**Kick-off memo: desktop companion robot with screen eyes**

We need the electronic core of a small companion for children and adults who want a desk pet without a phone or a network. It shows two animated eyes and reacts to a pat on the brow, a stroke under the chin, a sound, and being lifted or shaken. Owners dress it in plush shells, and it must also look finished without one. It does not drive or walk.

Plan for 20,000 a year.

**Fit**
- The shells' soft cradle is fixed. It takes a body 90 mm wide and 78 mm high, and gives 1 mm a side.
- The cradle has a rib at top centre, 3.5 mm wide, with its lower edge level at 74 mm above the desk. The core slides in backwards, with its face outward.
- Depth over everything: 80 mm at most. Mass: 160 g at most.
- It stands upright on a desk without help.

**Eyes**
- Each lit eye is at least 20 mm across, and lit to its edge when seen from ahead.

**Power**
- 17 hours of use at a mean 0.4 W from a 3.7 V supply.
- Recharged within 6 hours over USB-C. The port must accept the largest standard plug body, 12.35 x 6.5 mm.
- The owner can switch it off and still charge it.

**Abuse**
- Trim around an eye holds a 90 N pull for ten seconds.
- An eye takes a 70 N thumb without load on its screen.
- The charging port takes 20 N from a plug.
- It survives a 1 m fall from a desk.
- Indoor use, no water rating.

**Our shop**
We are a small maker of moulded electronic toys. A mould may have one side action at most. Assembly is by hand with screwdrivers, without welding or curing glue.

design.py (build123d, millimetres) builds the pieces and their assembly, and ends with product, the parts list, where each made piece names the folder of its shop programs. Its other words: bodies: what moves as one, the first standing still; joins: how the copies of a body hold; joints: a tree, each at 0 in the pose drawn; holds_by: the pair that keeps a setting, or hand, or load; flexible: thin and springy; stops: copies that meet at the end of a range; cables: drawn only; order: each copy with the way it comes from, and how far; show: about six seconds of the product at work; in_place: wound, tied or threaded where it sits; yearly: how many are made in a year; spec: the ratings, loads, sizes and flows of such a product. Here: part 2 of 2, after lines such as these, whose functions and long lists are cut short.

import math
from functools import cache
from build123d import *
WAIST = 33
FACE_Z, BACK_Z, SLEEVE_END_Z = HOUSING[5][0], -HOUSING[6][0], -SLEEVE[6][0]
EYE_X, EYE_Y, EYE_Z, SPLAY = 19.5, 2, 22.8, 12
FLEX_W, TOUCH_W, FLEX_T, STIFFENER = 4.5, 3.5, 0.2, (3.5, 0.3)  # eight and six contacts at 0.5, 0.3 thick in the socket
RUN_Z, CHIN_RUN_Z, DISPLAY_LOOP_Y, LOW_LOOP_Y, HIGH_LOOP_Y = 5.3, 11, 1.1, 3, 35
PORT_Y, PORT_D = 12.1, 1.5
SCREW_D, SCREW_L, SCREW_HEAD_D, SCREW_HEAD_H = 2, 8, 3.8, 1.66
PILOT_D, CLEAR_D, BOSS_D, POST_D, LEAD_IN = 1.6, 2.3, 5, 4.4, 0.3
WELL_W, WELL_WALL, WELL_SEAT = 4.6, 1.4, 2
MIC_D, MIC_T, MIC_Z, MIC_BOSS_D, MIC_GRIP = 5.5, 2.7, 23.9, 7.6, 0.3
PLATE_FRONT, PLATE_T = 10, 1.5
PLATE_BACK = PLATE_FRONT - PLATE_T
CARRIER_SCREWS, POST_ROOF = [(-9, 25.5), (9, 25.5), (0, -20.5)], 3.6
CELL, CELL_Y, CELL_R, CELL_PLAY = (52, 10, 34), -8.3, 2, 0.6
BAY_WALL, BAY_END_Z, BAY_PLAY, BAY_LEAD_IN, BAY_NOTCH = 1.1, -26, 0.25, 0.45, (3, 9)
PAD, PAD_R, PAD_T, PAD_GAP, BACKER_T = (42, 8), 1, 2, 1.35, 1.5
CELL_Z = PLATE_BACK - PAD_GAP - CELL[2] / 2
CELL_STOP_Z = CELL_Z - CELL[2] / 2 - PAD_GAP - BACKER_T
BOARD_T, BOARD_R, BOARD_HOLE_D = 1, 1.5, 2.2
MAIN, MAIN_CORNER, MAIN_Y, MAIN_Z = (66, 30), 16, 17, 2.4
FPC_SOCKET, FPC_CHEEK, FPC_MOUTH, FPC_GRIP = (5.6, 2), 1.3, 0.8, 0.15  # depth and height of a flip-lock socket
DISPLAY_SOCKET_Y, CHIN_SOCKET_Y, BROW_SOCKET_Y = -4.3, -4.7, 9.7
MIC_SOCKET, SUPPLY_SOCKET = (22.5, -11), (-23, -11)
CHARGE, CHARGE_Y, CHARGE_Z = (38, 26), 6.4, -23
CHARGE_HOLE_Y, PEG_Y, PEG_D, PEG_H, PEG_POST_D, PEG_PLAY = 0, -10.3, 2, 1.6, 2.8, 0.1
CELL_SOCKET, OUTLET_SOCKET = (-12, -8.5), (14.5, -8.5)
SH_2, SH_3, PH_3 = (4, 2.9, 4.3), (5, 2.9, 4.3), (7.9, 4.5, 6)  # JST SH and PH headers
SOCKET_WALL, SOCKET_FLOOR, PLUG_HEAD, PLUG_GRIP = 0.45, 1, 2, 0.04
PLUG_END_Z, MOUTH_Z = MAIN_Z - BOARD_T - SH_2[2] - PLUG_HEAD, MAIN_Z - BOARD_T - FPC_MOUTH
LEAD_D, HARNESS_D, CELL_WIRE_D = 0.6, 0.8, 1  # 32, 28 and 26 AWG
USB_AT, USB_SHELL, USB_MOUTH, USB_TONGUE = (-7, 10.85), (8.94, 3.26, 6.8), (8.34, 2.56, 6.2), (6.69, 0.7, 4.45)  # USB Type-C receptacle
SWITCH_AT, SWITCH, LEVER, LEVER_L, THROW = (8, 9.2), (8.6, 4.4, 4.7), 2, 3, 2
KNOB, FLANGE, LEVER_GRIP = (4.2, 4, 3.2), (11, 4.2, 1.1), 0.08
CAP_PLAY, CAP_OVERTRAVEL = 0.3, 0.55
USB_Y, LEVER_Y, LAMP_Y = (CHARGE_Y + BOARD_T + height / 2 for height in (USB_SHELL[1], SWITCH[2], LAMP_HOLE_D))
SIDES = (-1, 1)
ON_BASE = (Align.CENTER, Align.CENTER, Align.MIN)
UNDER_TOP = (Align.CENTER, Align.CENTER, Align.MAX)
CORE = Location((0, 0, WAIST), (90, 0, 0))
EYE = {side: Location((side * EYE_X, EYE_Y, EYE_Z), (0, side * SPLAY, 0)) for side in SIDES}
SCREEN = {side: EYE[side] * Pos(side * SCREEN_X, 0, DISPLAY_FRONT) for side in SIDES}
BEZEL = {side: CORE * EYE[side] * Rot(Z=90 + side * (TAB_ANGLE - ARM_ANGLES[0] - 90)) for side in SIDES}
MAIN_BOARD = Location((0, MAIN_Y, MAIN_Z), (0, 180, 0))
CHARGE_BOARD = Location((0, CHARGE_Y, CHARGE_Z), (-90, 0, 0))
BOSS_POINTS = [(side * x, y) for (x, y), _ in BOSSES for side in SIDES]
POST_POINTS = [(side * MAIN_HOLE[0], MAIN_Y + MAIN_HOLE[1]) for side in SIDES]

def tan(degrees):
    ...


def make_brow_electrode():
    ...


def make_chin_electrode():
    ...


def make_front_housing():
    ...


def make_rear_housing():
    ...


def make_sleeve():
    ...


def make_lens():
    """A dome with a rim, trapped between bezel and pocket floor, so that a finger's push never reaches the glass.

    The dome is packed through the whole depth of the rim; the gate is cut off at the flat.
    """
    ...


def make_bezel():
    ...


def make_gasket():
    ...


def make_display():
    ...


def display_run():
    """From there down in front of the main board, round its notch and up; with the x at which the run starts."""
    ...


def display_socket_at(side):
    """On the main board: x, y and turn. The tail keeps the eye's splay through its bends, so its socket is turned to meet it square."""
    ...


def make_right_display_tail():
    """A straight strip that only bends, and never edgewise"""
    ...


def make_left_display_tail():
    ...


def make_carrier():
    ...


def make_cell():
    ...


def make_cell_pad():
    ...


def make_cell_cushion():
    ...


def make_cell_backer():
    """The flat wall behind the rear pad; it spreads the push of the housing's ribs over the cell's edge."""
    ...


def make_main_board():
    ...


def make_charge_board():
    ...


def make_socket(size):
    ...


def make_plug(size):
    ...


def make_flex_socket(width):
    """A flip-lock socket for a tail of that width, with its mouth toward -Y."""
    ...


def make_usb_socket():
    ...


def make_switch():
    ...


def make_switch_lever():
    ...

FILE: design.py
def make_switch_cap():
    """Pressed onto the lever until it bottoms, and captive behind the back panel."""
    with BuildPart() as cap:
        with BuildSketch():
            RectangleRounded(*FLANGE[:2], 0.5)
        extrude(amount=FLANGE[2])
        with BuildSketch(Plane.XY.offset(FLANGE[2])):
            RectangleRounded(*KNOB[:2], 0.5)
        extrude(amount=KNOB[2])
        chamfer(cap.edges().group_by(Axis.Z)[-1], LEAD_IN)
        with Locations([(x, 0, FLANGE[2] + KNOB[2]) for x in (-0.7, 0.7)]):
            Cylinder(0.25, KNOB[0], rotation=(90, 0, 0), mode=Mode.SUBTRACT)
        Box(LEVER - LEVER_GRIP, LEVER - LEVER_GRIP, LEVER_L - CAP_PLAY, align=ON_BASE, mode=Mode.SUBTRACT)
        chamfer(cap.faces().sort_by(Axis.Z)[0].inner_wires()[0].edges(), LEAD_IN)
    return cap.part


def make_microphone():
    """A 4 mm electret capsule in its rubber boot."""
    with BuildPart() as microphone:
        Cylinder(MIC_D / 2, MIC_T, align=UNDER_TOP)
        Cylinder(1, 0.6, align=UNDER_TOP, mode=Mode.SUBTRACT)
    return microphone.part


def make_screw():
    radius, head = SCREW_D / 2, SCREW_HEAD_D / 2
    with BuildPart() as screw:
        with BuildSketch(Plane.XZ):
            Polygon((0, -SCREW_L), (0.2, -SCREW_L), (radius, 1.6 - SCREW_L), (radius, 0), (head, 0), (head, 0.96), (1.3, SCREW_HEAD_H), (0, SCREW_HEAD_H), align=None)
        revolve(axis=Axis.Z)
        with Locations((0, 0, SCREW_HEAD_H)):
            for turn in (0, 90):
                Box(2, 0.5, 0.9, rotation=(0, 0, turn), align=UNDER_TOP, mode=Mode.SUBTRACT)
    return screw.part


def on_main(x, y, turn=0):
    return CORE * MAIN_BOARD * Location((x, y, BOARD_T), turn)


def on_charge(x, y):
    return CORE * CHARGE_BOARD * Pos(x, y, BOARD_T)


def from_behind(x, y, z):
    """A screw that is driven toward the face."""
    return CORE * Location((x, y, z), (180, 0, 0))


if __name__ == "__main__":
    bezel, lens, gasket, display = make_bezel(), make_lens(), make_gasket(), make_display()
    screw, cell_pad, cushion = make_screw(), make_cell_pad(), make_cell_cushion()
    display_socket, touch_socket = make_flex_socket(FLEX_W), make_flex_socket(TOUCH_W)
    harness_socket, harness_plug = make_socket(SH_3), make_plug(SH_3)
    lever_place = on_charge(SWITCH_AT[0] + THROW / 2, SWITCH_AT[1])
    harness_places = [on_main(*SUPPLY_SOCKET), on_charge(*OUTLET_SOCKET)]
    assembly = Compound(children=[
        CORE * make_front_housing(),  # Front housing-1
        CORE * make_rear_housing(),  # Rear housing-1
        CORE * make_sleeve(),  # Sleeve-1
        CORE * make_brow_electrode(),  # Brow electrode-1
        CORE * make_chin_electrode(),  # Chin electrode-1
        *[BEZEL[side] * bezel for side in SIDES],  # Bezel
        *[CORE * EYE[side] * lens for side in SIDES],  # Lens
        *[CORE * SCREEN[side] * gasket for side in SIDES],  # Display gasket
        *[CORE * SCREEN[side] * display for side in SIDES],  # Display
        CORE * make_left_display_tail(),  # Left display tail-1
        CORE * make_right_display_tail(),  # Right display tail-1
        CORE * Pos(0, PORT_Y, MIC_Z) * make_microphone(),  # Microphone-1
        CORE * make_carrier(),  # Carrier-1
        CORE * MAIN_BOARD * make_main_board(),  # Main board-1
        *[on_main(*display_socket_at(side)) * display_socket for side in SIDES],  # Display socket
        *[on_main(0, y, turn) * touch_socket for y, turn in ((BROW_SOCKET_Y, 180), (CHIN_SOCKET_Y, 0))],  # Touch socket
        on_main(*MIC_SOCKET) * make_socket(SH_2),  # Lead socket-1
        on_main(*MIC_SOCKET) * make_plug(SH_2),  # Lead plug-1
        *[place * harness_socket for place in harness_places],  # Harness socket
        *[place * harness_plug for place in harness_places],  # Harness plug
        CORE * Pos(0, CELL_Y, CELL_Z) * make_cell(),  # Cell-1
        *[CORE * Pos(0, CELL_Y, z) * cell_pad for z in (PLATE_BACK - PAD_T, CELL_STOP_Z + BACKER_T)],  # Cell pad
        *[CORE * Location((0, CELL_Y + side * CELL[1] / 2, CELL_Z), (-side * 90, 0, 0)) * cushion for side in SIDES],  # Cell cushion
        CORE * Pos(0, CELL_Y, CELL_STOP_Z) * make_cell_backer(),  # Cell backer-1
        CORE * CHARGE_BOARD * make_charge_board(),  # Charge board-1
        on_charge(*CELL_SOCKET) * make_socket(PH_3),  # Cell socket-1
        on_charge(*CELL_SOCKET) * make_plug(PH_3),  # Cell plug-1
        on_charge(*USB_AT) * make_usb_socket(),  # USB socket-1
        on_charge(*SWITCH_AT) * make_switch(),  # Power switch-1
        lever_place * make_switch_lever(),  # Switch lever-1
        lever_place * Location((0, SWITCH[1] / 2 + CAP_PLAY, SWITCH[2] / 2), (-90, 0, 0)) * make_switch_cap(),  # Switch cap-1
        *[from_behind(x, y, -WELL_SEAT) * screw for x, y in BOSS_POINTS],  # Screw
        *[from_behind(x, y, PLATE_BACK) * screw for x, y in CARRIER_SCREWS],  # Screw
        *[from_behind(x, y, MAIN_Z - BOARD_T) * screw for x, y in POST_POINTS],  # Screw
        on_charge(0, CHARGE_HOLE_Y) * screw,  # Screw-10
    ])


def spot(x, y, z):
    """A point of the core's frame, in the product's."""
    return [x, -z, y + WAIST]


def way(x, y, z):
    return [x, -z, y]


def copies(name, count):
    return [f"{name}-{k + 1}" for k in range(count)]


def wire(colour, d, *points):
    """A wire through points (x, y, z, heading) of the core's frame."""
    return {"d": d, "finish": f"{colour} plastic", "through": [["core", spot(*point[:3]), way(*point[3])] for point in points]}


def microphone_lead(colour, pole):
    """Through the carrier's slot, through the main board's notch beside the chin's tail, and round into its plug."""
    lane, x, y = pole - 3.4, pole - MIC_SOCKET[0], MAIN_Y + MIC_SOCKET[1]
    return wire(colour, LEAD_D, (2 * pole, PORT_Y, MIC_Z - MIC_T, BACKWARD), (lane, 9, PLATE_FRONT + 2, BACKWARD), (lane, LOW_LOOP_Y + 1.5, MAIN_Z + 2, BACKWARD),
                (lane, LOW_LOOP_Y + 1.5, MOUTH_Z - 1.5, BACKWARD), (lane, 8.5 - pole, PLUG_END_Z - 0.5, UP), (-12, 12 - pole, PLUG_END_Z - 3 + pole, LEFT),
                (x + 3, y + 1.5, PLUG_END_Z - 4 + pole, (-2, -1, 0)), (x, y, PLUG_END_Z, FORWARD))


def flex_lead(path, x=0, drift=0):
    """The conductors in a flex tail, as far as the mouth of its socket."""
    places = [(path.length - FPC_SOCKET[0] / 2) * k / 24 / path.length for k in range(25)]
    return wire("#d98a14", FLEX_T, *[(x + drift * t * path.length, (path @ t).Y, (path @ t).Z, (drift, (path % t).Y, (path % t).Z)) for t in places])


def harness_wire(colour, pole):
    """From the charge board to the main board, with a loop that lets either plug come out."""
    x0, z0, x1, y1 = OUTLET_SOCKET[0] - pole, CHARGE_Z - OUTLET_SOCKET[1], pole - SUPPLY_SOCKET[0], MAIN_Y + SUPPLY_SOCKET[1]
    return wire(colour, HARNESS_D, (x0, CHARGE_Y + BOARD_T + SH_3[2] + PLUG_HEAD, z0, UP), (x0, 18, z0, UP), ((x0 + x1) / 2, 23 + pole, z0, RIGHT),
                (x1, 18, z0, DOWN), (x1, y1 + 6, z0 + 1, DOWN), (x1, y1, PLUG_END_Z - 3, FORWARD), (x1, y1, PLUG_END_Z, FORWARD))


def cell_wire(colour, pole):
    """From the protection board at the cell's end, out through the bay's notch, up and over into its plug."""
    end, z0, x1, z1 = -CELL[0] / 2, BAY_END_Z + BAY_NOTCH[1] - 3, CELL_SOCKET[0] + 2 * pole, CHARGE_Z - CELL_SOCKET[1]
    return wire(colour, CELL_WIRE_D, (end, CELL_Y, z0 + 1.2 * pole, LEFT), (end - 2, CELL_Y, z0 + 1.2 * pole, LEFT), (end - 6, CELL_Y + 5, z0 + 1.2 * pole, UP),
                (end + 2, 15, z1 + 1.2 * pole, UP), (end + 8 + pole, 23 + 1.5 * pole, z1 + 1.2 * pole, RIGHT), (x1, CHARGE_Y + BOARD_T + PH_3[2] + PLUG_HEAD, z1, DOWN))


FORWARD, BACKWARD, UP, DOWN, LEFT, RIGHT = (0, 0, 1), (0, 0, -1), (0, 1, 0), (0, -1, 0), (-1, 0, 0), (1, 0, 0)
FRONT, BEHIND, ABOVE = way(*FORWARD), way(*BACKWARD), way(*UP)
GAZE = {side: way(side * math.sin(math.radians(SPLAY)), 0, math.cos(math.radians(SPLAY))) for side in SIDES}
EYES = [("left", -1, 1), ("right", 1, 2)]  # as one faces the core: name, side, copy number
PURPLE, LILAC, AMBER = "#7158c0 plastic", "#9076dc plastic", "#f6b21b plastic"
DISPLAY_TAILS, ELECTRODES = ["Left display tail-1", "Right display tail-1"], ["Brow electrode-1", "Chin electrode-1"]
FLEX_SOCKETS = copies("Display socket", 2) + copies("Touch socket", 2)
SWITCH_UNIT = "slide switch SK-12D07 with 3 mm lever, SPDT 0.5 A, with detent"

product = {
    "name": "Desktop companion robot with screen eyes",
    "yearly": 20000,
    "pieces": {
        "Front housing": {"folder": "front_housing", "material": "ABS", "finish": PURPLE},
        "Rear housing": {"folder": "rear_housing", "material": "ABS", "finish": PURPLE},
        "Sleeve": {"folder": "sleeve", "material": "silicone", "finish": "#e9e8ec translucent silicone"},
        "Brow electrode": {"folder": "brow_electrode", "material": "PET", "finish": AMBER, "flexible": True},
        "Chin electrode": {"folder": "chin_electrode", "material": "PET", "finish": AMBER, "flexible": True},
        "Bezel": {"folder": "bezel", "material": "ABS", "finish": LILAC},
        "Lens": {"folder": "lens", "material": "acrylic", "finish": "#0a1626 clear"},
        "Display gasket": {"folder": "display_gasket", "material": "foam", "finish": "#b9e4f2 foam"},
        "Carrier": {"folder": "carrier", "material": "ABS", "finish": "black plastic"},
        "Main board": {"folder": "main_board", "material": "FR4", "finish": "black plastic"},
        "Charge board": {"folder": "charge_board", "material": "FR4", "finish": "green plastic"},
        "Cell pad": {"folder": "cell_pad", "material": "foam", "finish": "black foam"},
        "Cell cushion": {"folder": "cell_cushion", "material": "foam", "finish": "black foam"},
        "Cell backer": {"folder": "cell_backer", "material": "ABS", "finish": "black plastic"},
        "Switch cap": {"folder": "switch_cap", "material": "ABS", "finish": LILAC},
        "Display": {"bought": "round TFT display 0.71 inch, 160 x 160, SPI, 3.3 V, LED backlight 20 mA", "finish": "#0e3148 plastic", "material": "glass", "grams": 1.3},
        **{tail: {"bought": "flat flex cable, 8 contacts at 0.5 mm", "finish": "#d98a14 plastic", "material": "PET", "grams": 0.05, "flexible": True}
           for tail in ("Left display tail", "Right display tail")},
        "Microphone": {"bought": "electret microphone 4 mm, 2 V 0.5 mA, in a rubber boot", "finish": "black rubber", "material": "rubber", "grams": 0.2},
        "Cell": {"bought": "lithium polymer cell 103450, 3.7 V 1900 mAh, with protection board and thermistor", "finish": "aluminium", "grams": 35},
        "Display socket": {"bought": "FPC connector Hirose FH12-8S-0.5SH, flip lock", "finish": "#e6dcc3 plastic", "material": "PA6", "grams": 0.15},
        "Touch socket": {"bought": "FPC connector Hirose FH12-6S-0.5SH, flip lock", "finish": "#e6dcc3 plastic", "material": "PA6", "grams": 0.13},
        "Lead socket": {"bought": "header JST BM02B-SRSS-TB, 1 A", "finish": "#e6dcc3 plastic", "material": "PA6", "grams": 0.06},
        "Lead plug": {"bought": "plug JST SHR-02V, 1 A", "finish": "white plastic", "material": "PA6", "grams": 0.04},
        "Harness socket": {"bought": "header JST BM03B-SRSS-TB, 1 A", "finish": "#e6dcc3 plastic", "material": "PA6", "grams": 0.08},
        "Harness plug": {"bought": "plug JST SHR-03V, 1 A", "finish": "white plastic", "material": "PA6", "grams": 0.05},
        "Cell socket": {"bought": "header JST B3B-PH-K, 2 A", "finish": "#e6dcc3 plastic", "material": "PA6", "grams": 0.2},
        "Cell plug": {"bought": "plug JST PHR-3, 2 A", "finish": "white plastic", "material": "PA6", "grams": 0.15},
        "USB socket": {"bought": "USB-C receptacle GCT USB4125, 5 V 3 A", "finish": "stainless steel", "grams": 0.5},
        "Power switch": {"bought": SWITCH_UNIT, "finish": "zinc steel", "grams": 0.5},
        "Switch lever": {"bought": SWITCH_UNIT, "finish": "black plastic", "grams": 0.05},
        "Screw": {"bought": f"TAPPING {SCREW_D}x{SCREW_L}"},
    },
    "bodies": {
        "core": ["Front housing-1"],
        "slider": ["Switch lever-1", "Switch cap-1"],
    },
    "joins": [
        ["Brow electrode-1", "Front housing-1", "glue"],
        ["Chin electrode-1", "Front housing-1", "glue"],
        ["Microphone-1", "Front housing-1", "press"],
        *[[f"Bezel-{n}", "Front housing-1", "snap"] for n in (1, 2)],
        *[[f"Display-{n}", "Carrier-1", "glue"] for n in (1, 2)],
        *[[f"Display gasket-{n}", "Carrier-1", "glue"] for n in (1, 2)],
        *[[tail, f"Display-{n + 1}", "glue"] for n, tail in enumerate(DISPLAY_TAILS)],  # bonded with conductive film by the display's maker
        *[[tail, socket, "clamp"] for tail, socket in zip(DISPLAY_TAILS + ELECTRODES, FLEX_SOCKETS)],  # by the flip lock
        *[[socket, "Main board-1", "solder"] for socket in FLEX_SOCKETS + ["Lead socket-1", "Harness socket-1"]],
        *[[part, "Charge board-1", "solder"] for part in ("Harness socket-2", "Cell socket-1", "USB socket-1", "Power switch-1")],
        *[[f"{kind} plug-{n + 1}", f"{kind} socket-{n + 1}", "press"] for kind, count in (("Lead", 1), ("Harness", 2), ("Cell", 1)) for n in range(count)],
        ["Cell pad-1", "Carrier-1", "glue"],
        *[[pad, "Cell-1", "glue"] for pad in ["Cell pad-2"] + copies("Cell cushion", 2)],
        ["Cell backer-1", "Cell pad-2", "glue"],
        ["Switch cap-1", "Switch lever-1", "press"],
    ],
    # The slider is all that moves: on at 0, off at the end of its throw
    "joints": [
        {"name": "power", "type": "slide", "on": "core", "moves": "slider", "at": spot(SWITCH_AT[0], LEVER_Y, BACK_Z), "axis": [-1, 0, 0], "range": [0, THROW],
         "holds_by": ["Switch lever-1", "Power switch-1"]},
    ],
    "stops": [{"joint": "power", "at": end, "between": ["Switch lever-1", "Power switch-1"]} for end in (0, THROW)],
    # Rails:
    #   5 V, 0.47 A from the USB-C socket, through a 1 A resettable fuse to the charger, which gives the cell 0.36 A
    #   3.7 V from the protected cell: three wires (plus, minus, thermistor) to the charge board
    #   3.7 V, 0.11 A through the power switch and the harness (plus, minus, charger sensed) to the main board;
    #     on USB it is 4.7 V from the inlet, and a transistor takes the load off the cell, so that the charge ends
    #   3.3 V, 0.1 A from the main board's regulator for controller, flash, sensors and displays; filtered for the microphone
    # Each display: its flex tail to a flip-lock socket; both backlights, 20 mA each, on one dimming transistor
    # Each electrode: its own tail to a flip-lock socket, and past a surge diode to a touch chip
    # Microphone: two leads and a plug to its amplifier
    # The shake sensor sits on the main board. There is no motor, brake or stop button.
    "cables": [
        *[cell_wire(colour, pole) for pole, colour in ((-1, "red"), (0, "black"), (1, "white"))],
        *[harness_wire(colour, pole) for pole, colour in ((-1, "red"), (0, "black"), (1, "yellow"))],
        *[microphone_lead(colour, pole) for pole, colour in ((-0.5, "red"), (0.5, "black"))],
        *[flex_lead(display_run()[0], side * display_run()[1], -side * tan(SPLAY)) for side in SIDES],
    ],
    # All is built and plugged on the front housing; the rear housing carries nothing and closes over it
    "order": [
        {"put": ["Front housing-1"]},
        {"put": ELECTRODES, "from": FRONT, "travel": 20},  # the tail is fed through the slot, and the film is stuck down from the middle outward
        *[step for name, side, n in EYES for step in (
            {"group": f"{name} eye", "steps": [{"put": [f"Bezel-{n}"]}, {"put": [f"Lens-{n}"], "from": [-k for k in GAZE[side]], "travel": 15}]},
            {"put": [f"@{name} eye"], "from": GAZE[side], "travel": 15},
        )],
        {"put": ["Microphone-1"], "from": BEHIND, "travel": 30},
        {"group": "eyes", "steps": [
            {"put": ["Carrier-1"]},
            *[{"put": [f"{name}-{n}"], "from": GAZE[side], "travel": 10} for name in ("Display", "Display gasket") for _, side, n in EYES],
            {"put": ["Cell pad-1"], "from": BEHIND, "travel": 40},
        ]},
        {"put": ["@eyes"], "from": BEHIND, "travel": 30},
        {"put": ["Screw-5", "Screw-6", "Screw-7"], "from": BEHIND, "travel": 45},
        {"group": "main", "steps": [
            {"put": ["Main board-1"]},
            {"put": FLEX_SOCKETS + ["Lead socket-1", "Harness socket-1"], "from": BEHIND, "travel": 10},
        ]},
        {"put": ["@main"], "path": [way(0, 0, -6), way(0, 40, 0)]},
        {"put": ["Screw-8", "Screw-9"], "from": BEHIND, "travel": 35},
        # The display tails came through the carrier's windows on their displays. Now all four tails are led round the board's edge and locked
        {"put": DISPLAY_TAILS, "in_place": "threaded"},
        {"put": ["Lead plug-1", "Harness plug-1"], "from": BEHIND, "travel": 25},
        {"group": "cell", "steps": [
            {"put": ["Cell-1"]},
            *[{"put": [f"Cell cushion-{n}"], "from": way(0, side, 0), "travel": 10} for n, side in enumerate(SIDES, 1)],
            *[{"put": [name], "from": BEHIND, "travel": 10} for name in ("Cell pad-2", "Cell backer-1")],
        ]},
        {"put": ["@cell"], "from": BEHIND, "travel": 40},
        {"group": "charge", "steps": [
            {"put": ["Charge board-1"]},
            {"put": ["USB socket-1", "Cell socket-1", "Harness socket-2"], "from": ABOVE, "travel": 10},
            {"put": ["Power switch-1", "Switch lever-1"], "from": ABOVE, "travel": 10},
            {"put": ["Switch cap-1"], "from": BEHIND, "travel": 10},
        ]},
        {"put": ["@charge"], "from": ABOVE, "travel": 35},
        {"put": ["Screw-10"], "from": ABOVE, "travel": 35},
        {"put": ["Harness plug-2"], "from": ABOVE, "travel": 8},
        {"put": ["Cell plug-1"], "from": ABOVE, "travel": 8},
        {"put": ["Rear housing-1"], "from": BEHIND, "travel": 45},
        {"put": copies("Screw", 4), "from": BEHIND, "travel": 45},
        {"put": ["Sleeve-1"], "from": FRONT, "travel": 60},
    ],
    "show": [
        {"move": {"power": THROW}, "seconds": 1},
        {"move": {"power": 0}, "seconds": 1},
        {"light": True, "seconds": 4},
    ],
    "spec": {
        "size": [90, 67, 78],
        "grams": 130, "volts": 3.7, "watts": 0.4, "run_hours": 17,
        "loads": [
            {"on": "Bezel-2", "newtons": 90, "way": GAZE[1]},  # a toy's pull test, for ten seconds
            {"on": "Lens-1", "newtons": 70, "way": [-k for k in GAZE[-1]]},  # a thumb
            {"on": "USB socket-1", "newtons": 20, "way": FRONT},  # the stiffest plug that USB Type-C allows
        ],
    },
}
